**Kick-off: two-seat transparent rolling ball**

Our mobility research group needs a vehicle that is itself a clear ball. An adult and a child sit inside and stay upright while it rolls. We will use it to study how people react to such a ride, and visitors will ride in it at exhibitions. We are building one this year.

**Use**
- Payload: an adult of 80 kg and a child of 30 kg, both belted, with a clear view out.
- Top speed 10 km/h, indoors, on level sealed floors. An attendant stays near it.
- It must follow a curve of 16 m radius at a crawl, and stop within 15 m from top speed.
- At rest with both aboard, the cabin must hang within 5 degrees of level.
- A rider and the attendant must each be able to stop it at once (ISO 13850).
- The attendant must be able to let the riders out from outside, without tools. Anything lifted by hand at boarding must weigh under 25 kg.
- At least 0.1 m² must stay open to fresh air while it is closed.

**Site**
- It must pass our hall doors, 2.3 m clear in width and height.
- The goods platform limits it to 450 kg empty.
- It runs on 36 V, to suit our chargers, with half an hour of driving on a charge.

**Making**
- Our prototype vehicle workshop builds it, with two fitters. They can't weld aluminium, and one vehicle won't pay for hard moulds, only for simple formers.
- Material and bought parts should stay under €45,000.

Please come back with a layout, the load cases and an honest list of what remains to be proved.

**Design reasoning**

**What the ball has to carry**

I take a ball 2,000 mm across, which leaves 300 mm in the hall door. One turn travels 6.28 m, so 10 km/h is 26.5 rpm.

I budget 344 kg for the vehicle and 38 kg for trim plates. With 110 kg of riders that makes 492 kg, so 4.8 kN stands on one small spot of clear plastic. About 300 kg of this is cart and riders, hanging inside the shell.

**Driving a ball from inside**

A fixed axle through the ball, with a pendulum under it, is the simplest drive. It would cross the cabin 1,000 above the floor, in the way of the adult's legs, and the boarding door would have to carry its bearing. Wheels running straight on the plastic avoid that, but they scratch the view and nothing holds them down.

So a four-wheeled cart stands on two ring rails bolted inside the shell. When the wheels try to climb, the cart's weight rolls the ball. The rails have a running radius of 800 and stand 900 apart. Each is a channel: a roller in its groove keeps the cart down, and another beside its flange guides it, with 1.5 mm of play.

The wheels sit 33.5 degrees either side of plumb. With the cart swung 14 degrees, the lower pair carries at most 2.9 kN × sin 47.5° / sin 67° = 2.3 kN, or about 1.2 kN a wheel.

**Torque is limited by the riders' comfort**

Torque on the shell swings the cabin. Its righting stiffness is about 840 N m per radian, an estimate, so 200 N m swings it 14 degrees. The controller stops there.

Through the ratio of 800/120, four wheels need 200 / 6.67 / 4 = 7.5 N m each at 177 rpm. Two driven wheels would need 15 N m each. The direct-drive hub motors give 12 N m rated and 20 peak, so all four are driven, without gearboxes. Each wheel runs on two 6003 bearings on a fixed 42CrMo4 axle, held in a bent S355 fork.

The spring brakes give 4 × 8 × 6.67 = 213 N m and then slip, so they can't carry the cabin round. That slows the ball at roughly 0.28 m/s².

**Turning without steered wheels**

Both rails belong to one shell, so the left and right wheels can't run at different speeds. The ball must lean instead.

Five steel plates of 4.1 kg hang from a carriage under the deck. With the moving hardware they make about 24 kg, travelling 250 mm each way. That gives 24 × 9.81 × 0.25 = 59 N m, a lean of 4 degrees and a curve of about 14 m at a crawl. Half the travel would need twice the weight.

The 100 W servo on a screw of 10 mm lead pushes 2π × 0.32 × 0.9 / 0.010 = 180 N. Holding the weight on an 11-degree lean takes 45 N, and reaching 300 mm/s in 0.1 s takes 72 N.

**A clear floor track**

A band 34 mm thick all over would weigh about 270 kg and take the empty vehicle past 450 kg. I make it 6 mm and cement clear strips inside, 420 wide, 28 thick in the middle and 14 at the edges. Band and strips together weigh about 120 kg.

The strips are sized for the heaviest vehicle that the platform takes, 560 kg with its riders. Strips 19 thick in the middle and 8 at the edges would carry about 15 MPa at steady lean under only 468 kg, above the 10 MPa usual for lasting load in acrylic. The stress rises with the load and falls with the square of the wall, which at 4 degrees of lean is 32.5 mm instead of 23.8: 15 × 560 / 468 × (23.8 / 32.5)² = 9.6 MPa. The strips back the wall to 12 degrees of lean each way.

The band is four quarters and the track eight strips, all cast acrylic hot-formed over shallow domes, which needs only simple formers. Each band seam lies behind the middle of a strip, and the strips' ends are scarfed.

Twenty M10 bolts hold each rail. A stainless cup carries each bolt's preload through the wall to the rail, so the acrylic is never clamped hard. A 3 mm rubber cushion spreads the load.

**Boarding through the side**

Each side closes with the same 5 mm acrylic cap, held by four over-centre latches inside. Beside each latch is a hand hole, through which the attendant reaches it. A cap with its latches weighs about 18 kg; at 8 mm it would weigh 27 and miss the limit. The hand holes and three vents leave 0.077 m² open in each cap. The holes turn past the riders and could shear an arm, so clear screens on the cart must keep hands away from them, leave 0.1 m² free for air, and open for escape only once the ball stands.

**A cart that two fitters can bolt together**

Frame, plinth and equipment stack are slotted aluminium profile, sawn, drilled in jigs and screwed. A welded aluminium frame is ruled out by the shop's skills, and a milled one by the cost. The deck is 12 mm birch plywood. Seat mounts and trays are laser-cut, the cowl is vacuum-formed over one male tool, and the lamp cells are printed in nylon.

The adult sits behind on a plinth and the child lower in front, so the adult sees over the child. The headrest tops out at 1,710, about 20 mm inside the track.

That seating is tail-heavy. Five plates under the nose weigh 29 kg and act 640 ahead of the centre: 29 × 9.81 × 0.64 = 180 N m, worth 12 degrees. Their windows set their mass, and the steering plates are cut from these windows. Two plates under the left deck offset the stack.

**Power and stopping**

Everything electric rides on the cart, so there is no slip ring. The pack holds 36 V × 14 Ah = 504 Wh. Motor cables leave through the hollow axles and hang in loops to plugs under the deck. The cables that cross above the steering weight run close under the deck, clear of it.

The stop button and the attendant's radio receiver act in both channels of a safety relay; a sensor that sees the hatch acts in one. The relay opens the contactor, the drivers' torque enable and the brake feed together.

Seats, motors, drivers, latches, guides and controls are bought.

**Order of assembly and service**

The rails are spliced first. The track and band are closed round them, cemented, and annealed at 80 °C in the empty ball. The bolts follow.

The rolling chassis is built outside and lifted in through the side. Then come the lip rollers, plinth, weight slide and seats, and last the caps. A wheel comes off with its cable, unplugged under the deck.

**Check against the brief**

- Payload: seats, drive and track are sized for 80 + 30 kg; the track is to be tested. At 560 kg I estimate 8.8 MPa in the strips when upright, 9.6 at steady lean and 9.6 × (32.5 / 20.5)² = 24 in passing at 12 degrees. The lasting stress is too close to 10 MPa for an estimate to settle, and the passing one is above it. Both must be worked out before release, seams included, and the strips thickened where they fail. The track must also be inspected for crazing.
- Belts and view: each seat has a four-point harness. The view isn't shown, since the floor scratches the track; haze and distortion must be judged on a sample strip.
- Speed: 177 rpm at the wheels, where 7.5 N m takes 139 W of each motor's 350 W; to be tested.
- Curve: 14 m at a crawl, to be tested. At 10 km/h it is about 82 m.
- Stopping: 2.78² / (2 × 0.28) = 14 m without the open points, to be tested. Their mass lengthens it, and so does the brakes' delay, by 2.8 m for each second. Both must leave it within 15 m, or the brakes must slip at a higher torque.
- Level cabin: about 3 degrees nose up with both riders, to be tested. An adult alone hangs about 12 degrees back, since the trim is fixed.
- Stop function: provided for rider and attendant; ISO 13850 is to be validated before anyone rides.
- Release from outside: met at the boarding angle, but missed at some other stopping angles, where a latch lever swings into the deck's edge before it is fully open. The riders can't free themselves, because one latch always lies under the deck. The hatch sensor doesn't prove that the latches are shut. One ring must lock each cap in place of the four levers, clear of the deck at every angle and worked from outside and inside, and a sensor on the cart must find it locked before the ball can drive.
- Lifted weight: 18 kg as drawn, which meets the limit; the latch ring must add less than 7 kg to a cap.
- Fresh air: met as drawn, 2 × 0.077 = 0.15 m² against 0.1; the side screens must not take it below that.
- Door: met, 2,000 mm, or 2,047 across the bolt cups, against 2,300.
- Empty mass: 382 kg with trim but without the open points, for which the platform's limit leaves 68 kg; to be weighed.
- Supply: met, 36 V.
- Running time: 200 N m at top speed takes 556 / 0.8 + 125 = 820 W, so 37 minutes; to be tested.
- Cost: not costed, so the €45,000 stays open until the parts list is priced. The rails' special section needs an extrusion die; if one vehicle can't pay for it, they must be built up from stock sections. Profile framing, simple formers, one cap pattern and reused plate windows keep the cost down.

The weakest point is swing. Repeated steering can build the lean past 12 degrees, where the bare band would break. The controller must prevent that. At boarding, an adult on the deck's edge brings 80 × 9.81 × 0.83 = 650 N m, against 840 × sin 12° = 175 N m of righting, so chocks must be designed to hold the ball. As a backstop, a hoop over each rail's bolt cups must meet the floor before 12 degrees; its height has to be worked out, within the door's 2,300 mm.

**Open points**

The model that follows still lacks these, and each holds up its release:
- floor hoops
- latch rings with their sensors
- side screens
- boarding chocks

design.py (build123d, millimetres) builds the pieces and their assembly, and ends with product, the parts list, where each made piece names the folder of its shop programs. Its other words: bodies: what moves as one, the first standing still; joins: how the copies of a body hold; joints: a tree, each at 0 in the pose drawn; after: joints that move first; holds_by: the pair that keeps a setting, or hand, or load; stops: copies that meet at the end of a range; loops: pins that close a linkage; couples: gears, screws, belts and cables; rolls: how it runs on the floor; rocks: how it rocks; cables: drawn only; order: each copy with the way it comes from, and how far; show: about six seconds of the product at work; comes_out: pulls right out; along: threaded on before the wire is fixed; bends: pressed aside as the other moves; carries: the load of its use; yearly: how many are made in a year; spec: the ratings, loads, sizes and flows of such a product; drives: what moves each axis; tools: tool points with their payload; unit: two parts of one bought reducer or screw. Part 1 of 4:

FILE: design.py
"""X forward, y left, z up."""
import math
from collections import defaultdict
from contextlib import contextmanager

from build123d import *
from build123d.topology.shape_core import SkipClean


def polar(r, angle):
    return r * math.cos(math.radians(angle)), r * math.sin(math.radians(angle))


def leg(hypotenuse, other):
    return math.sqrt(hypotenuse ** 2 - other ** 2)


X, Y, Z = Vector(1, 0, 0), Vector(0, 1, 0), Vector(0, 0, 1)
BOTH = (-1, 1)

# ---------------------------------------------------------------- sizes: shell and rails
SHELL_R, SEAM_Y = 1000, 545
BAND_T, CAP_T = 6, 5  # walls
STRIPS, STRIP_W, STRIP_T, STRIP_EDGE_T = 8, 420, 28, 14  # clear crowned strips, cemented all over inside the band and across its seams, as far as it leans onto the floor
SCARF, SCARF_R = 3, (950, 1010)  # their ends slant by so many degrees each way between these radii
BAND_IN, CAP_IN = SHELL_R - BAND_T, SHELL_R - CAP_T
STRIP_LAT = math.degrees(math.asin(STRIP_W / 2 / BAND_IN))
STRIP_TAPER = (STRIP_T - STRIP_EDGE_T) / STRIP_LAT ** 2  # a strip thins with the square of the latitude
REBATE_R, REBATE_Y, RIM_PLAY = 837, 540, 0.3  # each cap's rim lies in a rebate of the band's edge
SEAM_GAP = 0.1  # for the cement
ZONE = 3  # degrees of latitude in each face of the shell
SEAM_AZ, SEAMS = -12, 4  # the band's cemented seams, the first measured up from straight ahead
BOLTS, BOLT_LAT = 20, 27
BUSH_D, BUSH_BORE, BUSH_FLANGE, BOLT_HOLE = 18, 14.2, 1.5, 10.5
CUP_D, CUP_H, CUP_BORE, CUP_FLOOR = 26, 22, 17, 8.5
LATCHES, LATCH_AZ, LATCH_R = 4, 11, 992
LATCH_LAT = math.degrees(math.asin(SEAM_Y / LATCH_R))
# A latch's places, from the seam at that radius: x toward the pole, z inward.
KEEPER_SCREWS = [(x, s * 20) for x in (-38, -20) for s in BOTH]
LATCH_SCREWS = [(x, s * 20) for x in (26, 56) for s in BOTH]
LOOP_BAR, LATCH_PIN, LOOP_PIN = Vector(8, 0, 16), Vector(38, 0, 16), Vector(70, 0, 10)
LOOP_WIRE, LOOP_STRETCH, HOOK_SLOPE, HOOK_W, HOOK_END, LATCH_OPEN = 2.5, 0.3, 25, 14, 17, 75
HAND_HOLE_D, HAND_HOLE_R, HAND_HOLE_AT = 150, 620, 45
VENTS, VENT_D, VENT_R, VENT_AT = 3, 50, 195, 33
TRACK, RAIL_R, RAIL_W, ARCS = 900, 800, 50, 5
RAIL_Y = (TRACK - RAIL_W) / 2
RAIL_LAND, CUSHION_T = 5, 3
SHANK_D, SHANK_L = 14, BUSH_FLANGE + BAND_T + CUSHION_T  # a cup's shank bears on the rail and takes the bolt's preload
GROOVE_IN, GROOVE_DEEP, RAIL_BACK_T = 806, 45, 4  # the rail is a channel, in which the hold-down rollers run
RAIL_FLANGE_R, RAIL_FLANGE_T = 871, 3.5  # the side rollers run on a flange at the channel's mouth
RIB_W, RIB_H = 19, 14  # the rib inside the rail's back that is tapped for the bolts
SPLICE_R, SPLICE_W, SPLICE_L, SPLICE_T, SPLICE_PITCH = 826, 32, 90, 8, 22
DOWEL_D, DOWEL_L = 5, 12

# ---------------------------------------------------------------- sizes: chassis and deck
DECK_Z, DECK_T, DECK_R = 570, 12, 860
DECK_X, NOSE_Y = 615, 395
NOTCH_X, NOTCH_Y = 540, (535, 570)  # where the latches pass the deck
SEAT_WELL = (245, 505, -175, 175)
LED_PITCH, LED_STRIP_W, WASHER_T = 50, 12, 2
BEAM, BOX = 40, 30  # slot 8 profiles
FRAME_TOP = DECK_Z - DECK_T
FRAME_LOW = FRAME_TOP - BEAM
WHEEL_X, FORK_BOLT_X, FORK_BOLT_Y = 375, 155, 22
INNER_X, OUTER_X = WHEEL_X - FORK_BOLT_X, WHEEL_X + FORK_BOLT_X
CROSS_X = (-OUTER_X, -INNER_X, INNER_X, OUTER_X)
INNER_L, OUTER_L, SPINE_Y, NOSE_BEAM_Y, NOSE_BEAM_L = 1520, 1040, 355, 130, 220
TREAD_X, TREAD_Y = 50, (-375, 830)  # bears the deck where the riders step in
BRACKET_W, BRACKET_T, BRACKET_HOLE = 36, 6, 24  # on both sides of each nose beam
TRIM_X, TRIM_BOLT_X, PLATE_T = 640, 47, 20
TRIM_PLATES = [(160, 470), (150, 460), (140, 450), (130, 440), (120, 430)]  # under the nose, against the adult's weight
TRIM_WINDOW = (68, 390, 10)  # sets their mass; the steering plates are cut from it
SIDE_TRIM, SIDE_TRIMS, SIDE_TRIM_Y, SIDE_TRIM_BOLT = (240, 120), 2, 690, 40  # on the left, against the stack's weight
SPACER_D, SPACER_BORE, SPACER_L, WEIGHT_SPACER_L = 16, 8.5, 22, 60

# ---------------------------------------------------------------- sizes: wheels (z runs outboard from the tyre's middle)
TYRE_R, TYRE_W, RIM_R, FLANGE_R, FLANGE_T = 120, 50, 90, 95, 5
AXLE_R = RAIL_R - TYRE_R
AXLE_Z = SHELL_R - leg(AXLE_R, WHEEL_X)
AXLE_DROP = FRAME_LOW - AXLE_Z
FORK_IN, FORK_OUT, FORK_T, FORK_L, FORK_SKIRT = -42, 58, 4, 350, 26
FORK_W = FORK_OUT - FORK_IN
AXLE_ENDS, AXLE_FLATS, AXLE_BORE = (-83, 82), 10, 6.5
LEAD_Z, LEAD_SLOT, LEAD_SLOT_W, HUB_SOCKET = 13.5, (10.5, 36), 7, (-38, -26, -8, 8)  # the cable curves out of the axle to the stator's socket
MOTOR_PLUG, MOTOR_PLUG_X, MOTOR_PLUG_Y = (44, 24, 28), -90, TRACK / 2 + AXLE_ENDS[1] + 24  # under the deck, beside each wheel
MOTOR_PLUGS_AT = [(a * WHEEL_X + MOTOR_PLUG_X, s * MOTOR_PLUG_Y) for a in BOTH for s in BOTH]
BRAKE_FLOOR, BRAKE_PIN_D, BRAKE_PIN_L, BRAKE_PINS = 41, 5, 4, [(s * 32, 0) for s in BOTH]  # the brake disc's pins in the hub
HUB_BORE_R, DRUM_R, COVER_SCREWS, COVER_SCREW_R = 80, 46, 6, 85
HUB_BEARINGS, END_FLOAT = (-35, 42), 0.5  # 6003; the inboard one locates the wheel, the outboard one floats short of its shoulder
KEY_W, KEY_L, KEY_FLOOR, KEYS = 6, 14, 6.5, (-2, 30)  # DIN 6885
ARM_W, ARM_T, ARM_FROM, ARM_TO, ARM_SCREW = 40, 20, -70, RAIL_FLANGE_R - AXLE_R - 3, 55  # the arm's end sets the side roller's tread on the rail's flange
HOLD_D, SIDE_D, ROLLER_W, SIDE_PLAY = 40, 60, 15, 1.5  # the play on each side takes up the rails' changes of gauge
HOLD_X = GROOVE_IN + HOLD_D / 2 - AXLE_R
SIDE_Z = -TYRE_W / 2 - SIDE_PLAY - SIDE_D / 2 - FORK_IN + FORK_T
FORK_ARM_HOLES = [(s * ARM_SCREW * WHEEL_X / AXLE_R, ARM_SCREW * (SHELL_R - AXLE_Z) / AXLE_R - AXLE_DROP) for s in BOTH]
TIGHT = 0.01  # interference of the press fits: k5 shafts, N7 housings
BOND_GAP = 0.04  # stator and brake are keyed, and bonded with retaining compound
KEYWAY_W = KEY_W - 0.03  # P9
SLIP, RACE_TIGHT = 0.02, 0.03  # the floating inner ring slides on the axle (f6); the turning outer rings stay tight in a hub at 65 C (P7)
JOURNAL_R, FLOAT_R, STATOR_SEAT_R, RACE_R = (17 + TIGHT) / 2, (17 - SLIP) / 2, (20 - BOND_GAP) / 2, (35 - RACE_TIGHT) / 2
FLOAT_Z = HUB_BEARINGS[1] - END_FLOAT
# Turned outlines, as (radius, z).
AXLE_OUTLINE = [(4.8, AXLE_ENDS[0]), (6, AXLE_ENDS[0] + 1.2), (6, FORK_IN), (8, FORK_IN), (JOURNAL_R, FORK_IN + 1), (JOURNAL_R, -25), (9.5, -25),
                (STATOR_SEAT_R, -24), (STATOR_SEAT_R, 10), (14, 10), (14, 20), (STATOR_SEAT_R, 20), (STATOR_SEAT_R, FLOAT_Z - 1), (9.5, FLOAT_Z),
                (FLOAT_R, FLOAT_Z), (FLOAT_R, FORK_OUT - 1), (8, FORK_OUT), (6, FORK_OUT), (6, AXLE_ENDS[1] - 1.2), (4.8, AXLE_ENDS[1])]
HUB_OUTSIDE = [(DRUM_R - 2, 55), (DRUM_R, 53), (DRUM_R, 27), (DRUM_R + 2, 25), (FLANGE_R - 1, 25), (FLANGE_R, 24), (FLANGE_R, 20)]
HUB_SEAT = [(RIM_R - 1, -20), (RIM_R, -18), (RIM_R, 20)]
HUB_INSIDE = [(HUB_BORE_R + 0.5, -20), (HUB_BORE_R, -19), (HUB_BORE_R, 13), (77, 13), (77, 21), (41, 21), (41, BRAKE_FLOOR), (18, BRAKE_FLOOR), (RACE_R, 42), (RACE_R, 52), (15, 52), (15, 55)]
COVER_OUTSIDE = [(24, -38), (25, -37), (25, -27), (27, -25), (FLANGE_R - 1, -25), (FLANGE_R, -24), (FLANGE_R, -20)]
COVER_SPIGOT = [(HUB_BORE_R - 0.5, -18), (HUB_BORE_R - 0.03, -18.5), (HUB_BORE_R - 0.03, -20)]
COVER_INSIDE = [(76, -18), (76, -21), (18, -21), (RACE_R, -22), (RACE_R, -35), (15, -35), (15, -38)]

# ---------------------------------------------------------------- sizes: steering weight
TRAVEL, LEAD = 250, 10
GUIDE_L, GUIDE_H, GUIDE_SCREWS, GUIDE_PITCH = 660, 24, (-300, -120, 120, 300), 26  # size 15 profile guide
GUIDE_HOLES = [(0, 60 * k) for k in range(-5, 6)]
CARRIAGE_L, CARRIAGE_W, CARRIAGE_T = 480, 90, 8
CARRIAGE_Z = FRAME_LOW - GUIDE_H - CARRIAGE_T
WEIGHTS, WEIGHT, WEIGHT_BOLT_X = 5, (TRIM_WINDOW[1] - 1, TRIM_WINDOW[0] - 1, TRIM_WINDOW[2]), 140
BLOCK_W, BLOCK_H, BLOCK_L, BLOCK_BOLT_X = 70, 45, 50, 26
COUPLING_Z, CLAMP_X, CLAMPS_Z, CLAMP_KEY_HOLE = 11, 6.5, (4, 21), 5.5  # the coupling's clamp screws stand beside its axis
BLOCK_BORES = [(22 - TIGHT, 0, 7), (19, 7, 10), (30, 10, BLOCK_L)]  # 608 seat, shoulder, servo pilot
SCREW_Z, SCREW_Y = FRAME_LOW - BEAM - BLOCK_H / 2, SPINE_Y - BEAM / 2
SERVO_HOLES = [polar(23, a) for a in (45, 225)]  # 40 mm servo flange, PCD 46
NUT_BLOCK, NUT_D, NUT_SCREW_X, NUT_BOLT_X = (50, 30, 48), 24, 16, 18

# ---------------------------------------------------------------- sizes: plinth and stack (centre lines of the profiles)
LEVELS = [DECK_Z + BOX / 2 + rise for rise in (0, 120, 220, 320)]
LOW_H, HIGH_H = LEVELS[1] - LEVELS[0] - BOX, LEVELS[2] - LEVELS[1] - BOX
PLINTH_Y, TAIL_X, POSTS_X = 200, -870, (-815, -385, -50)
PLINTH_TOP, PLINTH_FRONT = LEVELS[1] + BOX / 2, POSTS_X[2] + BOX / 2
STACK_X, STACK_Y, STACK_LEG_Y = (-410, -55), (-625, -375), -295
STACK_MID, STACK_TOP = (sum(STACK_X) / 2, sum(STACK_Y) / 2), LEVELS[3] + BOX / 2
STACK_L, STACK_W, BASE_W = STACK_X[1] - STACK_X[0] - BOX, STACK_Y[1] - STACK_Y[0] - BOX, STACK_LEG_Y - STACK_Y[0] - BOX
SEAT_RAIL_X = (75, 555)
PANEL_T, PANEL_EDGE, SHEET_T, CUBE_WALL = 8, 14, 3, 3
BAR_W, BAR_T, BAR_REACH = 15, 8, 9  # panel bars in the rails' slots
FAN, FAN_HOLES, FANS_AT = 80, 71.5, (-92, 0, 92)
LID_SCREWS = [(x, s * PLINTH_Y) for x in (-835, -70) for s in BOTH]
TOP_SCREWS = [(STACK_MID[0] + s * 140, y) for s in BOTH for y in STACK_Y]
STEP_SCREWS = [(x, -330) for x in STACK_X]
STACK_FEET = [(x, y) for x in STACK_X for y in (-560, -320)]
DECK_SCREWS = [(a * x, s * y) for a in BOTH for s in BOTH for x, y in ((INNER_X, 720), (INNER_X, 550), (INNER_X, 460), (OUTER_X, 490), (OUTER_X, 440))
               if not (STACK_X[0] < a * x < STACK_X[1] and STACK_Y[0] < s * y < STACK_Y[1])]
RAIL_FEET = [(a * x, s * PLINTH_Y) for a in BOTH for x in (INNER_X, OUTER_X) for s in BOTH]
HANDLE_PITCH = 110
JOYSTICK_AT, JOYSTICK_SCREW, STICK_Z = (-228, -510), 60, 62
STOP_AT, TOGGLE_AT, DISPLAY_LEAD_AT = (-332, -537), (-371, -474), (-90, -590)
DISPLAY, DISPLAY_Y, DISPLAY_TILT = (170, 105, 12), -540, 35
CRADLE_D, CRADLE_H, DISPLAY_PLUG_Y, DISPLAY_PLUG_L = 54, 6, -36, 18
STALK_RISE, STALK_REACH, STALK_W, STALK_T, STALK_FOOT, STALK_HOLES = 108, 85, 36, 5, 20, (35, 70)

# ---------------------------------------------------------------- sizes: electrics
TRAY_T, LUG, LUG_T = 4, 7, 3
BATTERY_TRAY, BATTERY_WELL, BATTERY_SLOT = (-612, -78, -180, 180), (-597, -93, -150, 150), (-490, -280, -142, -116)
DRIVER_TRAY, DRIVER_SLOT = (-385, -78, -595, -340), (-355, -95, -415, -365)
DRIVER_WELLS = [(-370, -243, -580, -360), (-197, -92, -580, -360)]
BATTERY_TRAY_SCREWS = [(-x, s * 166) for x in (INNER_X, OUTER_X) for s in BOTH]
DRIVER_TRAY_SCREWS = [(-INNER_X, y) for y in (-570, -440)]
STRIP_LEAD_AT, STRIP_RUN_X, REAR_RUN_X = (-115, 30), -20, -478
# Units with a screw lug at each end: (length, width, height), place, and the angle of their length.
BATTERY_UNITS = {"Battery": ((300, 110, 100), (-430, 85), 0), "Fuse holder": ((60, 26, 30), (-330, -55), 90), "Contactor": ((64, 50, 56), (-430, -55), 90),
                 "Power block": ((64, 44, 30), (-550, -55), 90), "Converter": ((74, 74, 32), (-185, 90), 90), "Branch fuse": ((44, 22, 24), (-260, -55), 90),
                 "Brake chopper": ((100, 60, 40), (-180, -75), 90)}
DRIVER, DRIVER_Y, DRIVERS_X = (110, 34, 60), -510, (-335, -290, -185, -145, -105)
HANGERS = [(x, y) for x, ys in ((REAR_RUN_X, (200, 300)), (DRIVERS_X[3], (-270, -170, 170, 270)), (DRIVERS_X[4], (-250, -170, 170, 250)), (-73, (-200, 0, 200)),
                                (STRIP_RUN_X, (-620, -250, 250, 620))) for y in ys]  # they keep the cables off the steering weight
SHELF_UNITS = {"Controller": ((120, 90, 30), (-135, -500), 90), "Stop receiver": ((90, 44, 28), (-212, -510), 90), "Safety relay": ((112, 45, 45), (-366, -500), 90)}
HATCH_SENSOR_Y, DRIVER_PLUG_T = 790, 2
COMPUTER, COMPUTER_X, COMPUTER_SCREW = (215, 380, 48), -740, 140
SHELF_SLOT, SHELF_HOLE_AT = (-285, -215, -420, -398), (-300, -585)
BOARD, BOARD_AT, BOARD_HOLES, STANDOFF_H = (90, 70, 1.6), (-290, -490), (80, 60), 10
BOARD_PLUGS = {"J1": (-22, 27), "J3": (0, 27), "J4": (22, 27), "J7": (-26, -10), "J9": (2, -10), "J8": (27, -10), "J6": (-22, -27), "J2": (0, -27), "J5": (22, -27)}
LAMP_LEAD_AT, CHARGE_Y = (150, -25), 50

# ---------------------------------------------------------------- sizes: cowl and lamps
COWL_REAR, COWL_R, COWL_TOP, COWL_CROWN_R, COWL_EDGE_R, COWL_T, COWL_DRAFT = 690, 856, 822, 1000, 36, 3, 4
RECESS_X, RECESS_Y, RECESS_TOP, RECESS_DRAFT = 773, 222, 684, 35
CELL, CELL_Z, CELL_MOUTH, CELL_FLOOR, CELL_LEAD = (140, 122, 42), 611, 108, 12, 14
CELLS_Y = (-CELL[0], 0, CELL[0])
CELL_SCREWS = [(s * 61, 4) for s in BOTH]
COWL_ANGLE, COWL_FOOT_X, COWL_GAP = (430, 45, 60, 3), 742, 0.5

# ---------------------------------------------------------------- sizes: seats (from the recliner's pivot)
PIVOT_H, SEAT_BASE_Y = 115, 228
SEATS = {"Large": (-529, PLINTH_TOP + SHEET_T, 0), "Small": (175, DECK_Z + BOX, 9)}  # pivot x, height of the mounts, back's lean forward
MOUNT, MOUNT_X, MOUNT_FEET, MOUNT_BOLT, MOUNT_BOLT_Z = (370, 48, 42, 3), 175, 170, 140, 29
# Rows: place along the part, half width, then the depths of the shell's back, the seam, the pad's middle and the bolsters.
BACK_ROWS = [(0, 195, -75, -40, 25, 30), (60, 222, -80, -20, 35, 75), (160, 254, -98, 42, 30, 135), (260, 250, -115, 15, 10, 100), (360, 236, -125, -35, -10, 45),
             (450, 236, -132, -60, -25, 15), (540, 258, -135, -42, -35, 20), (590, 260, -136, -35, -38, 22), (650, 205, -134, -70, -40, -5)]
HEADREST_ROWS = [(715, 128, -130, -104, -35, -32), (775, 108, -122, -104, -25, -28), (840, 94, -112, -98, -25, -30), (864, 78, -104, -93, -38, -42), (872, 52, -90, -83, -58, -60)]
CROPPED_ROWS = [(680, 164, -130, -108, -40, -28), (694, 138, -120, -108, -48, -46), (700, 112, -104, -97, -64, -64)]
CUSHION_ROWS = [(-65, 195, -60, -35, -18, -16), (0, 218, -72, -32, -14, -12), (70, 226, -72, -25, -14, -8), (155, 246, -72, 25, -8, 45), (240, 256, -72, 90, 8, 108),
                (335, 258, -72, 116, 28, 134), (410, 252, -72, 92, 42, 112), (452, 240, -68, 30, 40, 62), (474, 218, -55, -22, 20, 24), (482, 190, -40, -26, -6, -6)]
BELT_SLOT, BELT_SLOT_AT, BELT_SLOT_TURN = [(-46, -30), (58, -44), (48, -10), (-40, 62)], (-72, 143, 606), 17
BELT_W, BUCKLE_AT = 50, (64, 0, 190)
ANCHOR_X, ANCHOR_W, ANCHOR_T, ANCHOR_BOLT, ANCHOR_SLOT, ANCHOR_TOP = -64, 70, 4, 20, 32, 44  # the belts' end plates, on the sides of the rails under each seat
# Belts: places along them, and the way their width lies there.
SHOULDER_BELT = [((62, 26, 205), Y), ((12, 55, 330), Y), ((-4, 85, 470), Y), ((2, 118, 569), Y), ((-20, 124, 590), Y), ((-125, 152, 590), Y), ((-142, 152, 574), Y),
                 ((-143, 120, 470), Y), ((-116, 40, 200), Y)]
SHOULDER_TAIL = [((-94, 160, 0), Y), ((-84, 212, -50), X + Y)]
SHOULDER_PAD = [((52, 36, 238), Y), ((15, 56, 330), Y), ((9, 67, 382), Y)]
LAP_BELT = [((63, 22, 178), Y + Z), ((84, 90, 120), Y + Z)]
LAP_TAIL = [((135, 245, 48), X - Z / 2), ((105, 276, 10), X - Z), ((-15, 278, -38), X - Z), ((-56, 238, -62), X - Z / 4)]

# ---------------------------------------------------------------- sizes: standard parts
SLOTS = {BOX: (2.2, 8.25, 5.2, 9), BEAM: (4.3, 10, 8.4, 11)}  # slot 8: lip, half width of the room, its straight depth, whole depth
CORE_D, END_THREAD, KEY_HOLE, HEAD_HOLE, LOCK_T = 6.8, 22, 7, 14, 0.8
CAP_HEADS = {4: (7, 3), 6: (10, 5), 8: (13, 6), 10: (16, 8)}  # ISO 4762: head, key
BUTTON_HEADS = {3: (5.7, 2), 4: (7.6, 2.5), 5: (9.5, 3), 6: (10.5, 4), 8: (14, 5)}  # ISO 7380
CLEAR = {3: 3.4, 4: 4.5, 5: 5.5, 6: 6.6, 8: 9}
UPRIGHT_BOLT, LEVEL_BOLT = [[(way, CLEAR[8]), (way + " lip", HEAD_HOLE)] for way in "yx"]
# Cut profiles: size, length, ends, and cross holes as (place, way, diameter); in a level member "y" is upright, and "lip" opens a slot, so that a head bears on the core.
PROFILES = {
    "Long cross member": (BEAM, INNER_L, "plain", [(INNER_L / 2 + s * PLINTH_Y, *cut) for s in BOTH for cut in UPRIGHT_BOLT]),
    "Short cross member": (BEAM, OUTER_L, "plain", [(OUTER_L / 2 + s * y, *cut) for s in BOTH for y, bolt in ((PLINTH_Y, UPRIGHT_BOLT), (NOSE_BEAM_Y, LEVEL_BOLT)) for cut in bolt]),
    "Spine": (BEAM, 2 * OUTER_X + BEAM, "plain", [(OUTER_X + BEAM / 2 + x, *cut) for x in (*CROSS_X, TREAD_X) for cut in UPRIGHT_BOLT]),
    "Tread member": (BEAM, TREAD_Y[1] - TREAD_Y[0], "plain", []),
    "Nose beam": (BEAM, NOSE_BEAM_L, "tapped", []),
    "Plinth top rail": (BOX, POSTS_X[2] - TAIL_X, "tapped", [(x - TAIL_X - BOX / 2, way, KEY_HOLE) for way, xs in (("y", POSTS_X), ("x", POSTS_X[::2])) for x in xs]),
    "Plinth bottom rail": (BOX, POSTS_X[2] - POSTS_X[0], "tapped", [(x - POSTS_X[0] - BOX / 2, way, KEY_HOLE) for way, xs in (("y", POSTS_X[1:]), ("x", POSTS_X[2:])) for x in xs]),
    "Plinth cross rail": (BOX, 2 * PLINTH_Y - BOX, "tapped", []),
    "Plinth post": (BOX, LOW_H, "tapped", []),
    "Seat rail": (BOX, SEAT_RAIL_X[1] - SEAT_RAIL_X[0], "plain", []),
    "Stack long rail": (BOX, STACK_L, "tapped", []),
    "Stack short rail": (BOX, STACK_W, "tapped", []),
    "Stack base rail": (BOX, BASE_W, "tapped", [(STACK_W + BOX / 2, "x", KEY_HOLE)]),
    "Stack post": (BOX, LOW_H + BOX + HIGH_H, "tapped", [(LOW_H + BOX / 2, way, KEY_HOLE) for way in "xy"]),
    "Stack short post": (BOX, HIGH_H, "bored", []),
    "Stack leg": (BOX, LOW_H + 2 * BOX, "plain", [(z - DECK_Z, "y", KEY_HOLE) for z in LEVELS[:2]]),
}
PANELS = {"Plinth rear side panel": (POSTS_X[1] - POSTS_X[0] - BOX, LOW_H), "Plinth front side panel": (POSTS_X[2] - POSTS_X[1] - BOX, LOW_H),
          "Plinth tail panel": (2 * PLINTH_Y - BOX, LOW_H), "Isolator panel": (2 * PLINTH_Y - BOX, LOW_H), "Fan panel": (STACK_L, LOW_H),
          "Stack base panel": (BASE_W, LOW_H), "Stack long panel": (STACK_L, HIGH_H), "Stack short panel": (STACK_W, HIGH_H)}


# ================================================================ features that many pieces share
CUT = Mode.SUBTRACT


def frame(at, z, x=None):
    """A place with its z along the given way."""
    return Location(Plane(origin=at, z_dir=z, x_dir=x if x is not None else (Y if abs(Vector(z).X) > 0.99 else X)))


def block(x0, x1, y0, y1, z0, z1, mode=Mode.ADD):
    with Locations(((x0 + x1) / 2, (y0 + y1) / 2, (z0 + z1) / 2)):
        Box(abs(x1 - x0), abs(y1 - y0), abs(z1 - z0), mode=mode)


def rod(d, z0, z1, at=((0, 0),), mode=Mode.ADD):
    with Locations(*at), Locations((0, 0, (z0 + z1) / 2)):
        Cylinder(d / 2, abs(z1 - z0), mode=mode)


def hole(d, z0, z1, at=((0, 0),)):
    rod(d, z0, z1, at, CUT)


def outline(points, plane=Plane.XZ, corner=0):
    with BuildSketch(plane) as sketch:
        Polygon(*points, align=None)
        if corner:
            fillet(sketch.vertices(), corner)
    return sketch.sketch


def oblong(x0, x1, y0, y1, corner=3, z=0):
    return outline([(x0, y0), (x1, y0), (x1, y1), (x0, y1)], Plane.XY.offset(z), corner)


def centred(length, width, corner=3, z=0):
    return oblong(-length / 2, length / 2, -width / 2, width / 2, corner, z)


def hexagon(flats, z=0):
    return outline([polar(flats / math.sqrt(3), 60 * k) for k in range(6)], Plane.XY.offset(z))


def corners(dx, dy, at=(0, 0)):
    return [(at[0] + a * dx / 2, at[1] + b * dy / 2) for a in BOTH for b in BOTH]


def lugs(size, at=(0, 0), turn=0):
    dx, dy = polar(size[0] / 2 + LUG, turn)
    return [(at[0] + s * dx, at[1] + s * dy) for s in BOTH]


def turned(points):
    with BuildPart() as part:
        revolve(outline(points), Axis.Z)
    return part.part


def tube(outside, inside, z0, z1):
    return turned([(inside / 2, z0), (outside / 2, z0), (outside / 2, z1), (inside / 2, z1)])


# ================================================================ shell
ROLL_AXIS = Axis((0, 0, 0), -Y)


def radial(azimuth, latitude):
    r, y = polar(1, latitude)
    x, z = polar(r, azimuth)
    return Vector(x, y, z)


def meridian(r, latitude, taper=0):
    return [Edge.make_three_point_arc(*[polar(r + taper * b ** 2, b) for b in (a, a + ZONE / 2, a + ZONE)]) for a in range(-latitude, latitude, ZONE)]


def wall_section(outside, wall, latitude, taper=0):
    ends = [Edge.make_line(polar(outside, s * latitude), polar(outside - wall + taper * latitude ** 2, s * latitude)) for s in BOTH]
    return Face(Wire(meridian(outside, latitude) + meridian(outside - wall, latitude, taper) + ends))


def scarf(end):
    """A strip's end seen along the rolling axis, from inside to outside."""
    azimuth = 90 + end * (180 / STRIPS - math.degrees(SEAM_GAP / BAND_IN))
    return [polar(r, azimuth + s * SCARF) for r, s in zip(SCARF_R, BOTH)]


def latch_frame(azimuth, side):
    """From the ball's centre to a latch on the seam: x toward the pole, z inward."""
    out = radial(azimuth, side * LATCH_LAT)
    return frame(out * LATCH_R, -out, radial(azimuth, side * (LATCH_LAT + 90)))


def latch_ways(azimuth, side, screws):
    return [(latch_frame(azimuth, side) * Pos(*at)).position.normalized() for at in screws]


def side_frame(azimuth, side):
    """At the ball's centre: z outboard along the rolling axis, x at the azimuth."""
    return frame((0, 0, 0), Y * side, radial(azimuth, 0))


def spots(ways, d):
    return [Face(Wire.make_circle(d / 2, Plane(way * (BAND_IN - 5), z_dir=way))) for way in ways]


BAND_BOLTS = [radial((k + 0.5) * 360 / BOLTS, s * BOLT_LAT) for s in BOTH for k in range(BOLTS // SEAMS)]
BAND_SCREWS = [way for s in BOTH for way in latch_ways(LATCH_AZ - SEAM_AZ, s, KEEPER_SCREWS)]
CAP_SCREWS = [Vector(w.X, w.Z, -w.Y) for k in range(LATCHES) for w in latch_ways(HAND_HOLE_AT + k * 360 / LATCHES, -1, LATCH_SCREWS)]
CAP_OPENINGS = [(HAND_HOLE_D, polar(HAND_HOLE_R, HAND_HOLE_AT + k * 360 / LATCHES)) for k in range(LATCHES)] + [(VENT_D, polar(VENT_R, VENT_AT + k * 360 / VENTS)) for k in range(VENTS)]


def make_track_strip():
    with SkipClean(), BuildPart() as strip:
        revolve(wall_section(BAND_IN - SEAM_GAP, STRIP_T, 15, STRIP_TAPER), ROLL_AXIS, 180, clean=False)
        extrude(outline([*scarf(-1), (0, 2 * SHELL_R), *scarf(1)[::-1]]), STRIP_W / 2, both=True, mode=Mode.INTERSECT, clean=False)
    return strip.part


def make_band_quarter():
    with SkipClean(), BuildPart() as band:
        revolve(wall_section(SHELL_R, BAND_T, 36), ROLL_AXIS, 360 / SEAMS, clean=False)
        with BuildSketch(Plane.XZ):
            add(oblong(SEAM_GAP / 2, 2 * SHELL_R, SEAM_GAP / 2, 2 * SHELL_R, 0))
        extrude(amount=SEAM_Y, both=True, mode=Mode.INTERSECT, clean=False)
        extrude([Face(Wire.make_circle(REBATE_R, Plane(Y * s * REBATE_Y, -Z, Y * s))) for s in BOTH], BAND_T, mode=CUT, clean=False)
        extrude(spots(BAND_BOLTS, BUSH_D) + spots(BAND_SCREWS, CLEAR[5]), 2 * BAND_T, mode=CUT, clean=False)
    return band.part


def make_side_cap():
    with SkipClean(), BuildPart() as cap:
        revolve(wall_section(SHELL_R, CAP_T, 60), ROLL_AXIS, 180, clean=False)
        with BuildSketch(Plane.XY.offset(REBATE_Y + RIM_PLAY)):
            Circle(REBATE_R - RIM_PLAY)
            for d, at in CAP_OPENINGS:
                with Locations(at):
                    Circle(d / 2, mode=CUT)
        extrude(amount=SHELL_R, mode=Mode.INTERSECT, clean=False)
        extrude(spots(CAP_SCREWS, CLEAR[5]), 2 * BAND_T, mode=CUT, clean=False)
    return cap.part


def rail_back(z, out=0):
    """Radius of the rail's conical back, z outboard of its inner face; out moves it toward the shell."""
    cos, sin = polar(1, BOLT_LAT)
    return (BAND_IN - CUSHION_T + out - (RAIL_Y + z) * sin) / cos


def rail_bolt(angle):
    """A bolt's seat on the rail's back, z pointing out."""
    cos, sin = polar(1, BOLT_LAT)
    way = Vector(*polar(cos, angle), sin)
    return Location(Plane(way * (BAND_IN - CUSHION_T) - Z * RAIL_Y, z_dir=way))


ARC_FROM = 90 - 180 / ARCS
ARC_BOLTS = [rail_bolt(ARC_FROM + (k + 0.5) * 360 / BOLTS) for k in range(BOLTS // ARCS)]
SPLICE_SCREWS = [(SPLICE_R - 3, (k - 1.5) * SPLICE_PITCH) for k in range(4)]
SPLICE_DOWELS = [(SPLICE_R + 7, s * SPLICE_PITCH) for s in BOTH]
ARC_SCREWS, ARC_DOWELS = [[Vector(x, y).rotate(Axis.Z, ARC_FROM if y > 0 else 180 - ARC_FROM) for x, y in holes] for holes in (SPLICE_SCREWS, SPLICE_DOWELS)]


def rail_section():
    """The extruded channel, as (radius, z): running lip, web, and the slanted back with its rib and the side rollers' flange."""
    cos, sin = polar(1, BOLT_LAT)

    def under_bolt(aside, deep):
        r = BAND_IN - CUSHION_T - deep
        return r * cos - aside * sin, r * sin + aside * cos - RAIL_Y

    rib = [under_bolt(s * RIB_W / 2, deep) for s, deep in ((1, RAIL_BACK_T), (1, RIB_H), (-1, RIB_H), (-1, RAIL_BACK_T))]
    return [(RAIL_R, 0), (GROOVE_IN, 0), (GROOVE_IN, GROOVE_DEEP), (rail_back(GROOVE_DEEP, -RAIL_BACK_T), GROOVE_DEEP), *rib,
            (rail_back(RAIL_FLANGE_T, -RAIL_BACK_T), RAIL_FLANGE_T), (RAIL_FLANGE_R, RAIL_FLANGE_T), (RAIL_FLANGE_R, 0),
            (rail_back(RAIL_LAND), 0), (rail_back(RAIL_LAND), RAIL_LAND), (rail_back(RAIL_W), RAIL_W), (RAIL_R, RAIL_W)]


def make_rail_arc():
    with BuildPart() as rail:
        revolve(outline(rail_section(), Plane.XZ.rotated((0, 0, ARC_FROM))), Axis.Z, 360 / ARCS)
        hole(10, -RIB_H - 1, 1, ARC_BOLTS)
        hole(CLEAR[6], GROOVE_DEEP, RAIL_W, ARC_SCREWS)
        hole(DOWEL_D, GROOVE_DEEP, RAIL_W, ARC_DOWELS)
    return rail.part


def make_splice_plate():
    with BuildPart() as plate:
        extrude(oblong(SPLICE_R - SPLICE_W / 2, SPLICE_R + SPLICE_W / 2, -SPLICE_L / 2, SPLICE_L / 2, 5), SPLICE_T)
        hole(6, 0, SPLICE_T, SPLICE_SCREWS)
        hole(DOWEL_D, 0, SPLICE_T, SPLICE_DOWELS)
    return plate.part


def make_splice_dowel():
    return turned([(1.5, 0), (1.5, -DOWEL_L), (DOWEL_D / 2 - 0.4, -DOWEL_L), (DOWEL_D / 2 + TIGHT, 1 - DOWEL_L), (DOWEL_D / 2 + TIGHT, 0)])


def make_ring_cushion():
    with BuildPart() as tape:
        revolve(outline([(rail_back(z, out), z) for z, out in ((RAIL_LAND, 0), (RAIL_LAND, CUSHION_T), (RAIL_W, CUSHION_T), (RAIL_W, 0))]), Axis.Z)
        hole(SHANK_D + 1, -1, CUSHION_T + 1, [rail_bolt((k + 0.5) * 360 / BOLTS) for k in range(BOLTS)])
    return tape.part


BUSH_OUTLINE = [(BUSH_D / 2 - 0.7, 0.5 - BAND_T), (BUSH_D / 2 - 0.2, 1 - BAND_T), (BUSH_D / 2 - 0.2, 0), (CUP_D / 2, 0), (CUP_D / 2, BUSH_FLANGE)]
CUP_SHANK = [(SHANK_D / 2 - 0.3, -SHANK_L), (SHANK_D / 2, 1 - SHANK_L), (SHANK_D / 2, 0), (CUP_D / 2, 0)]
CUP_MOUTH = [(CUP_D / 2, CUP_H - 1), (CUP_D / 2 - 1, CUP_H)]


def make_bolt_bush():
    return turned([(BUSH_BORE / 2, BUSH_FLANGE), (BUSH_BORE / 2, 0.5 - BAND_T), *BUSH_OUTLINE])


def make_bolt_cup():
    with BuildPart() as cup:
        revolve(outline([(0, CUP_H), (0, -SHANK_L), *CUP_SHANK, *CUP_MOUTH]), Axis.Z)
        hole(BOLT_HOLE, -SHANK_L, CUP_H)
        hole(CUP_BORE, CUP_FLOOR, CUP_H)
    return cup.part


def latch_holes(screws):
    return [Location(Plane((x, y, 0), z_dir=(-x, -y, LATCH_R))) for x, y in screws]


def seat_on_shell(r):
    with Locations((0, 0, LATCH_R)):
        Sphere(r, rotation=(90, 0, 0), mode=Mode.INTERSECT)


HOOK_WAY = Vector(-1, 0, 0).rotate(Axis.Y, -HOOK_SLOPE)  # the loop's bar leaves the hook this way, led by the slots in the base's cheeks


def bar_slot(start, end):
    with BuildSketch(Plane.XZ) as slot:
        with BuildLine():
            Line(*[(p.X, p.Z) for p in (LOOP_BAR + HOOK_WAY * start, LOOP_BAR + HOOK_WAY * end)])
        SlotArc(slot.pending_edges[0], LOOP_WIRE + 0.2)
    return slot.sketch


def make_latch_keeper():
    with BuildPart() as keeper:
        extrude(oblong(-46, -8, -30, 30, 5, -2), 9)
        seat_on_shell(BAND_IN)
        extrude(outline([(-36, 4), (-10, 4), (-6, 18), (3, 18), (6, 12), (HOOK_END, 9), (HOOK_END, 24), (13, 28), (-14, 28)], corner=1), HOOK_W / 2, both=True)
        extrude(bar_slot(LOOP_STRETCH + 0.1, 9), HOOK_W, both=True, mode=CUT)
        hole(5, -2, 9, latch_holes(KEEPER_SCREWS))
    return keeper.part


def make_latch_base():
    gap = HOOK_W / 2 + 0.2
    with BuildPart() as base:
        extrude(oblong(8, 78, -28, 28, 5, -4), 10)
        seat_on_shell(CAP_IN)
        extrude(outline([(10, 2), (46, 2), (46, 22), (4, 22), (-6, 17), (-6, 8)], corner=3), 11, both=True)
        extrude(outline([(x, s * y) for s in BOTH for x, y in [(-7, gap + 2.5), (-2, gap), (HOOK_END, gap)][::s]], Plane.XY), 30, both=True, mode=CUT)  # the cheeks' tapered mouth finds the hook
        extrude(bar_slot(-1, 8.6), 12, both=True, mode=CUT)
        rod(6, -15, 15, [frame(LATCH_PIN, Y)])
        hole(5, -4, 9, latch_holes(LATCH_SCREWS))
    return base.part


def make_latch_lever():
    with BuildPart() as lever:
        extrude(outline([(31, 9), (56, 9), (62, 6), (78, 6), (92, 15), (150, 25), (149, 32), (88, 24), (31, 24)], corner=3), 15, both=True)
        extrude(outline([(20, 0), (146, 0), (146, 29.5), (88, 22), (53, 22), (53, 30), (20, 30)]), 11.2, both=True, mode=CUT)
        hole(6.1, -15, 15, [frame(LATCH_PIN, Y)])
        hole(LOOP_WIRE + 0.1, -15, 15, [frame(LOOP_PIN, Y)])
    return lever.part


def make_latch_loop():
    side = [(LOOP_BAR, 16), ((LOOP_BAR + LOOP_PIN) / 2, 25), (LOOP_PIN, 20)]  # its bowed legs are the latch's spring
    with BuildPart() as loop:
        with BuildLine() as wire:
            FilletPolyline(*[at + Y * s * y for s in BOTH for at, y in side[::s]], radius=4, close=True)
        with BuildSketch(Plane(wire.wire() @ 0, z_dir=wire.wire() % 0)):
            Circle(LOOP_WIRE / 2)
        sweep(path=wire.wire())
    return loop.part


# ================================================================ hub motors, forks and rollers
def make_axle():
    with BuildPart() as axle:
        revolve(outline([(0, AXLE_ENDS[1]), (0, AXLE_ENDS[0]), *AXLE_OUTLINE]), Axis.Z)
        for s in BOTH:
            for z0, z1 in ((AXLE_ENDS[0], FORK_IN), (FORK_OUT, AXLE_ENDS[1])):
                block(s * AXLE_FLATS / 2, s * AXLE_FLATS, -6, 6, z0, z1, CUT)
        for z in KEYS:
            with BuildSketch(Plane((KEY_FLOOR, 0, z), Z, X)):
                SlotOverall(KEY_L, KEYWAY_W)
            extrude(amount=KEY_W, mode=CUT)
        hole(AXLE_BORE, LEAD_Z - 4, AXLE_ENDS[1])
        with BuildSketch(Plane((0, 0, sum(LEAD_SLOT) / 2), Z, -X)):
            SlotOverall(LEAD_SLOT[1] - LEAD_SLOT[0], LEAD_SLOT_W)
        extrude(amount=15, mode=CUT)
    return axle.part


def make_key():
    with BuildPart() as key:
        with BuildSketch():
            SlotOverall(KEY_L, KEY_W)
        extrude(amount=KEY_W)
    return key.part


COVER_HOLES = [polar(COVER_SCREW_R, k * 360 / COVER_SCREWS) for k in range(COVER_SCREWS)]


def make_hub():
    with BuildPart() as hub:
        revolve(outline(HUB_INSIDE + HUB_OUTSIDE + HUB_SEAT[::-1]), Axis.Z)
        hole(4, -20, -11, COVER_HOLES)
        hole(3.3, -20, -9, COVER_HOLES)
        hole(BRAKE_PIN_D + 0.1, BRAKE_FLOOR, BRAKE_FLOOR + BRAKE_PIN_L + 2, BRAKE_PINS)
    return hub.part


def make_hub_cover():
    with BuildPart() as cover:
        revolve(outline(COVER_INSIDE + COVER_OUTSIDE + COVER_SPIGOT[::-1]), Axis.Z)
        hole(CLEAR[4], -25, -20, COVER_HOLES)
    return cover.part


def make_tyre():
    half, bead = TYRE_W / 2, TYRE_W / 2 - FLANGE_T
    with BuildPart() as tyre:
        with BuildSketch(Plane.XZ) as section:
            Polygon((RIM_R, -bead), (FLANGE_R, -bead), (FLANGE_R, -half), (TYRE_R, -half), (TYRE_R, half), (FLANGE_R, half), (FLANGE_R, bead), (RIM_R, bead), align=None)
            fillet(section.vertices().group_by(Axis.X)[-1], 14)
        revolve(axis=Axis.Z)
    return tyre.part


def keyed_bore(z0, z1):
    hole(20, z0, z1)
    block(0, KEY_FLOOR + KEY_W + 0.3, -KEY_W / 2, KEY_W / 2, z0, z1, CUT)


def make_stator():
    with BuildPart() as stator:
        rod(145, -12, 12)
        with PolarLocations(67, 24):
            Box(12, 2.5, 24, mode=CUT)
        with PolarLocations(59, 24, 7.5):
            Box(18, 11, 33)  # coils
        hole(80, 4, 12)
        hole(80, -12, -4)
        rod(36, -12, 10)
        hole(16, -4, 4, [polar(29, 30 + 60 * k) for k in range(6)])
        block(*HUB_SOCKET, 4, 18)  # keyed socket for the cable and for the leads of brake and encoder
        keyed_bore(-12, 10)
    return stator.part


def make_magnet_ring():
    with BuildPart() as ring:
        rod(2 * HUB_BORE_R - 0.1, -13, 13)
        hole(146.4, -13, 13)
        with PolarLocations(73, 28):
            Box(6, 2, 26, mode=CUT)
    return ring.part


def make_brake_magnet():
    with BuildPart() as brake:
        revolve(outline([(0, 20), (38, 20), (38, 34), (35, 34), (35, 35), (38, 35), (38, 38), (0, 38)]), Axis.Z)
        keyed_bore(20, 38)
    return brake.part


def make_brake_disc():
    with BuildPart() as disc:
        add(tube(81.8, 44, 38.2, BRAKE_FLOOR))
        rod(BRAKE_PIN_D, BRAKE_FLOOR, BRAKE_FLOOR + BRAKE_PIN_L, BRAKE_PINS)
    return disc.part


def make_encoder_head():
    return tube(56, 20.1, -18.5, -12)


def make_encoder_ring():
    return tube(56, 40, -21, -19.2)


def make_hub_bearing_inner():
    return tube(22.8, 17, 0, 10)


def make_hub_bearing_outer():
    return tube(35, 22.9, 0, 10)


def fork_leg(plane=Plane.XZ):
    """A leg seen from the side, from the top of the bridge: a solid plate that narrows down to the axle, with its longer slope to the rear, and the slot for the axle's flats."""
    end, tip = FORK_L / 2, -AXLE_DROP - 16
    with BuildSketch() as slot:
        with Locations((0, -AXLE_DROP)):
            Circle(6)
            Rectangle(12, 20, align=(Align.CENTER, Align.MAX))
            Rectangle(AXLE_FLATS + 0.2, 60, mode=Mode.INTERSECT)
    with BuildSketch(plane) as side:
        Polygon((-end, 0), (-end, -FORK_SKIRT), (-FORK_BOLT_X, -FORK_SKIRT), (-20, tip), (20, tip), (52, -FORK_SKIRT), (end, -FORK_SKIRT), (end, 0), align=None)
        add(slot.sketch, mode=CUT)
    return side.sketch


FORK_WINDOW, FORK_BOLTS = (250, 76, 8), corners(2 * FORK_BOLT_X, 2 * FORK_BOLT_Y)


def make_fork():
    with BuildPart() as fork:
        with BuildSketch(Plane.YZ):
            RectangleRounded(FORK_W + 2 * FORK_T, 3 * AXLE_DROP, 2 * FORK_T, align=(Align.CENTER, Align.MAX))
            with Locations((0, -FORK_T)):
                RectangleRounded(FORK_W, 2 * AXLE_DROP, FORK_T, align=(Align.CENTER, Align.MAX), mode=CUT)
        extrude(amount=FORK_L / 2, both=True)
        extrude(fork_leg(), FORK_W, both=True, mode=Mode.INTERSECT)
        extrude(centred(*FORK_WINDOW), -FORK_T, mode=CUT)
        hole(CLEAR[8], -FORK_T, 0, FORK_BOLTS)
        hole(CLEAR[6], -FORK_W, FORK_W, [frame((x, 0, z), Y) for x, z in FORK_ARM_HOLES])
    return fork.part


def make_roller_arm():
    with BuildPart() as arm:
        block(ARM_FROM, ARM_TO, -ARM_W / 2, ARM_W / 2, -ARM_T, 0)
        for d, x in ((12.2, 0), (CLEAR[6], -ARM_SCREW), (SPACER_BORE, HOLD_X)):
            hole(d, -ARM_T, 0, [(x, 0)])
        hole(8, -15, 0, [frame((ARM_TO, 0, SIDE_Z), X)])
        hole(CORE_D, -18, 0, [frame((ARM_TO, 0, SIDE_Z), X)])
    return arm.part


def make_side_roller_stud():
    with BuildPart() as stud:
        rod(8, -12, 0)
        rod(14, 0, 2 + ROLLER_W)
        extrude(hexagon(5, 2 + ROLLER_W), -5, mode=CUT)
    return stud.part


def roller(d):
    return turned([(7.05, 2), (d / 2 - 1.5, 2), (d / 2, 3.5), (d / 2, ROLLER_W + 0.5), (d / 2 - 1.5, ROLLER_W + 2), (7.05, ROLLER_W + 2)])


def make_side_roller():
    return roller(SIDE_D)


def make_lip_roller_stud():
    return tube(14, 8, 0, 2 + ROLLER_W)


def make_lip_roller():
    return roller(HOLD_D)


def make_spacer():
    return tube(SPACER_D, SPACER_BORE, 0, SPACER_L)


# ================================================================ steering weight and trim plates
def make_guide_rail():
    with BuildPart() as rail:
        extrude(outline([(s * x, z) for s in BOTH for x, z in [(7.5, 0), (7.5, 5), (5.5, 7), (7.5, 9), (7.5, 12.5)][::s]]), GUIDE_L / 2, both=True)
        hole(CLEAR[4], 0, 13, GUIDE_HOLES)
        hole(7.5, 7.2, 13, GUIDE_HOLES)
    return rail.part


def make_guide_block():
    with BuildPart() as runner:
        block(-17, 17, -28, 28, 4.5, GUIDE_H)
        extrude(outline([(s * x, z) for s in BOTH for x, z in [(7.55, 0), (7.55, 5), (5.55, 7), (7.55, 9), (7.55, 12.55)][::s]]), 30, both=True, mode=CUT)
        hole(4, GUIDE_H - 6, GUIDE_H, corners(GUIDE_PITCH, GUIDE_PITCH))
    return runner.part


CARRIAGE_SCREWS = [at for s in BOTH for at in corners(GUIDE_PITCH, GUIDE_PITCH, (s * INNER_X, 0))]


def make_carriage():
    with BuildPart() as plate:
        extrude(centred(CARRIAGE_L + 10, CARRIAGE_W, 6), CARRIAGE_T)
        hole(CLEAR[4], 0, CARRIAGE_T, CARRIAGE_SCREWS)
        hole(CLEAR[6], 0, CARRIAGE_T, [(s * NUT_BOLT_X, 0) for s in BOTH])
        hole(CLEAR[8], 0, CARRIAGE_T, [(s * WEIGHT_BOLT_X, 0) for s in BOTH])
    return plate.part


def make_steering_plate():
    with BuildPart() as plate:
        extrude(centred(*WEIGHT), PLATE_T)
        hole(CLEAR[8], 0, PLATE_T, [(s * WEIGHT_BOLT_X, 0) for s in BOTH])
    return plate.part


def trim_plate(depth, length):
    with BuildPart() as plate:
        extrude(centred(depth, length), PLATE_T)
        extrude(centred(*TRIM_WINDOW), PLATE_T, mode=CUT)
        hole(CLEAR[8], 0, PLATE_T, corners(2 * TRIM_BOLT_X, 2 * NOSE_BEAM_Y))
    return plate.part


def make_trim_plate_a():
    return trim_plate(*TRIM_PLATES[0])


def make_trim_plate_b():
    return trim_plate(*TRIM_PLATES[1])


def make_trim_plate_c():
    return trim_plate(*TRIM_PLATES[2])


def make_trim_plate_d():
    return trim_plate(*TRIM_PLATES[3])


def make_trim_plate_e():
    return trim_plate(*TRIM_PLATES[4])


def make_side_trim_plate():
    with BuildPart() as plate:
        extrude(centred(*SIDE_TRIM[::-1], 0), -PLATE_T)
        hole(CLEAR[8], -PLATE_T, 0, [(s * SIDE_TRIM_BOLT, 0) for s in BOTH])
    return plate.part


def make_weight_spacer():
    return tube(SPACER_D, SPACER_BORE, 0, WEIGHT_SPACER_L)

def make_screw_block():
    with BuildPart() as housing:
        block(-BLOCK_W / 2, BLOCK_W / 2, -BLOCK_H / 2, BLOCK_H / 2, 0, BLOCK_L)
        for d, z0, z1 in BLOCK_BORES:
            hole(d, z0, z1)
        hole(CLEAR[8], -BLOCK_H, BLOCK_H, [frame((s * BLOCK_BOLT_X, 0, BEAM / 2), Y) for s in BOTH])
        hole(CLAMP_KEY_HOLE, -BLOCK_H, 0, [frame((CLAMP_X, 0, COUPLING_Z + z), Y) for z in CLAMPS_Z])  # a key reaches the coupling's clamp screws
        hole(4, BLOCK_L - 9, BLOCK_L, SERVO_HOLES)
        hole(3.3, BLOCK_L - 11, BLOCK_L, SERVO_HOLES)
    return housing.part


def make_nut_block():
    w, t, h = NUT_BLOCK
    with BuildPart() as housing:
        block(-w / 2, w / 2, -t / 2, t / 2, -h, 0)
        hole(NUT_D, -t, t, [frame((0, 0, SCREW_Z - CARRIAGE_Z), Y)])
        hole(4, t / 2 - 10, t, [frame((s * NUT_SCREW_X, 0, SCREW_Z - CARRIAGE_Z), Y) for s in BOTH])
        hole(3.3, t / 2 - 12, t, [frame((s * NUT_SCREW_X, 0, SCREW_Z - CARRIAGE_Z), Y) for s in BOTH])
        hole(6, -14, 0, [(s * NUT_BOLT_X, 0) for s in BOTH])
        hole(5, -17, 0, [(s * NUT_BOLT_X, 0) for s in BOTH])
    return housing.part


def make_ball_screw():
    with BuildPart() as screw:
        rod(12, -SCREW_Y, SCREW_Y)
        rod(8 + TIGHT / 2, -SCREW_Y - 7, SCREW_Y + 7)
        rod(8, -SCREW_Y - 9, SCREW_Y + 23)
    return screw.part


def make_ball_nut():
    with BuildPart() as nut:
        rod(40, 15, 23)
        block(-20, 20, -15, 15, 15, 23, Mode.INTERSECT)
        rod(NUT_D - 0.05, -17, 15)
        hole(12.1, -17, 23)
        hole(CLEAR[4], 15, 23, [(s * NUT_SCREW_X, 0) for s in BOTH])
    return nut.part


def make_screw_bearing_inner():
    return tube(12.5, 8, 0, 7)


def make_screw_bearing_outer():
    return tube(22, 12.6, 0, 7)


def make_coupling():
    with BuildPart() as coupling:
        revolve(outline([(4, 0), (9.5, 0), (9.5, 8), (8, 8), (8, 17), (9.5, 17), (9.5, 25), (4, 25)]), Axis.Z)
        heads = [frame((CLAMP_X, -4, z), -Y) for z in CLAMPS_Z]
        hole(5, 0, 6, heads)
        extrude([head * hexagon(2).face() for head in heads], -1.5, mode=CUT)
    return coupling.part


def make_servo():
    with BuildPart() as servo:
        extrude(centred(40, 40), 5)
        extrude(outline([polar(21.6, 22.5 + 45 * k) for k in range(8)], Plane.XY), 125)
        hole(9, 5, 125, SERVO_HOLES)
        hole(CLEAR[4], 0, 5, SERVO_HOLES)
        rod(29.96, -2.5, 0)
        hole(8.1, -3, 60)
        block(-8, 8, 19, 30, 95, 115)
    return servo.part


def make_servo_shaft():
    with BuildPart() as shaft:
        rod(8, -25, 59.9)
    return shaft.part


def make_buffer():
    return turned([(0, -10), (4, -10), (4, 0), (15, 0), (15, SCREW_Y - TRAVEL - CARRIAGE_W / 2), (0, SCREW_Y - TRAVEL - CARRIAGE_W / 2)])


def make_limit_sensor():
    with BuildPart() as sensor:
        block(-7, 26, -9, 9, 0, LUG_T)
        block(8, 26, -1, 9, 0, 56)  # the carriage passes 3 under it
        hole(CLEAR[4], 0, LUG_T)
    return sensor.part


# ================================================================ profiles, panels and plates
def profile_section(size):
    lip, room, straight, deep = SLOTS[size]
    half = size / 2
    flank = [(half + 1, 4.1), (half - lip, 4.1), (half - lip, room), (half - straight, room), (half - deep, room - deep + straight)]
    with BuildSketch() as section:
        RectangleRounded(size, size, 2)
        with PolarLocations(0, 4):
            Polygon(*flank, *[(x, -y) for x, y in flank[::-1]], align=None, mode=CUT)
        Circle(CORE_D / 2, mode=CUT)
        if size == BEAM:
            with GridLocations(30, 30, 2, 2):
                Rectangle(6, 6, mode=CUT)
    return section.sketch


def profile(name):
    size, length, ends, cross_holes = PROFILES[name]
    with BuildPart() as member:
        extrude(profile_section(size), length)
        if ends == "tapped":
            hole(8, 0, END_THREAD)
            hole(8, length - END_THREAD, length)
        if ends == "bored":
            hole(SPACER_BORE, 0, length)
        for z, way, d in cross_holes:
            hole(d, -size, 5 - size / 2 if "lip" in way else size, [frame((0, 0, z), X if "x" in way else Y)])
    return member.part


def make_long_cross_member():
    return profile("Long cross member")


def make_short_cross_member():
    return profile("Short cross member")


def make_spine():
    return profile("Spine")


def make_tread_member():
    return profile("Tread member")


def make_nose_beam():
    return profile("Nose beam")


def make_plinth_top_rail():
    return profile("Plinth top rail")


def make_plinth_bottom_rail():
    return profile("Plinth bottom rail")


def make_plinth_cross_rail():
    return profile("Plinth cross rail")


def make_plinth_post():
    return profile("Plinth post")


def make_seat_rail():
    return profile("Seat rail")


def make_stack_long_rail():
    return profile("Stack long rail")


def make_stack_short_rail():
    return profile("Stack short rail")


def make_stack_base_rail():
    return profile("Stack base rail")


def make_stack_post():
    return profile("Stack post")


def make_stack_short_post():
    return profile("Stack short post")


def make_stack_leg():
    return profile("Stack leg")


def make_corner_cube():
    half, room = BOX / 2, BOX / 2 - CUBE_WALL
    with BuildPart() as cube:
        Box(BOX, BOX, BOX)
        chamfer(cube.edges(), 1)
        Box(2 * room, 2 * room, 2 * room, mode=CUT)
        hole(SPACER_BORE, 0, half, [frame((0, 0, 0), way) for way in (X, Y, Z)])
        hole(15, -half, 0, [frame((0, 0, 0), way) for way in (X, Y, Z)])
    return cube.part


BRACKET_SEATS = [frame((BRACKET_T, BRACKET_HOLE, 0), X), frame((BRACKET_HOLE, BRACKET_T, 0), Y)]


def make_angle_bracket():
    with BuildPart() as bracket:
        extrude(outline([(0, 0), (BEAM, 0), (BEAM, BRACKET_T), (BRACKET_T, BEAM), (0, BEAM)], Plane.XY), BRACKET_W / 2, both=True)
        block(BRACKET_T, BEAM, BRACKET_T, BEAM, 4 - BRACKET_W / 2, BRACKET_W / 2 - 4, CUT)
        hole(CLEAR[8], -BRACKET_T, 0, BRACKET_SEATS)
    return bracket.part


def make_end_cap():
    with BuildPart() as cap:
        extrude(centred(BOX, BOX, 2), 3)
        rod(CORE_D + 0.04, -8, 0)
    return cap.part


def panel_screws(name):
    w, h = PANELS[name]
    return corners(w - 2 * PANEL_EDGE, h - 2 * PANEL_EDGE)


def panel(name, *openings):
    w, h = PANELS[name]
    with BuildPart() as sheet:
        extrude(centred(w - 0.4, h - 0.4, 2), PANEL_T)
        for d, at in ((CLEAR[4], panel_screws(name)), *openings):
            hole(d, 0, PANEL_T, at)
    return sheet.part


def make_plinth_rear_side_panel():
    return panel("Plinth rear side panel")


def make_plinth_front_side_panel():
    return panel("Plinth front side panel")


def make_plinth_tail_panel():
    return panel("Plinth tail panel")


def make_stack_base_panel():
    return panel("Stack base panel")


def make_stack_long_panel():
    return panel("Stack long panel")


def make_stack_short_panel():
    return panel("Stack short panel")


def make_fan_panel():
    return panel("Fan panel", (FAN - 6, [(x, 0) for x in FANS_AT]), (CLEAR[4], [at for x in FANS_AT for at in corners(FAN_HOLES, FAN_HOLES, (x, 0))]))


def make_isolator_panel():
    return panel("Isolator panel", (22.3, [(0, 0), (CHARGE_Y, 0)]), (10, [LAMP_LEAD_AT]))


def panel_bar(opening):
    with BuildPart() as bar:
        Box(BAR_W, opening + 2 * BAR_REACH, BAR_T)
        hole(4, -BAR_T, BAR_T, [(0, s * (opening / 2 - PANEL_EDGE)) for s in BOTH])
    return bar.part


def make_long_panel_bar():
    return panel_bar(LOW_H)


def make_short_panel_bar():
    return panel_bar(HIGH_H)


def make_name_plate():
    with BuildPart() as plate:
        extrude(centred(230, 80), 2)
    return plate.part


def deck_edge(grow=0):
    """The left lobe's edge, from front to rear."""
    x, notch, r = DECK_X + grow, NOTCH_X + grow, DECK_R + grow
    steps = [(x, NOSE_Y), (x, NOTCH_Y[0] + grow), (notch, NOTCH_Y[1] + grow), (notch, leg(r, notch))]
    back = [(-x, y) for x, y in steps[::-1]]
    return Wire([*Wire.make_polygon(steps, close=False).edges(), Edge.make_three_point_arc(steps[-1], (0, r), back[0]), *Wire.make_polygon(back, close=False).edges()])


def lobe(grow=0):
    return Face(deck_edge(grow).close())
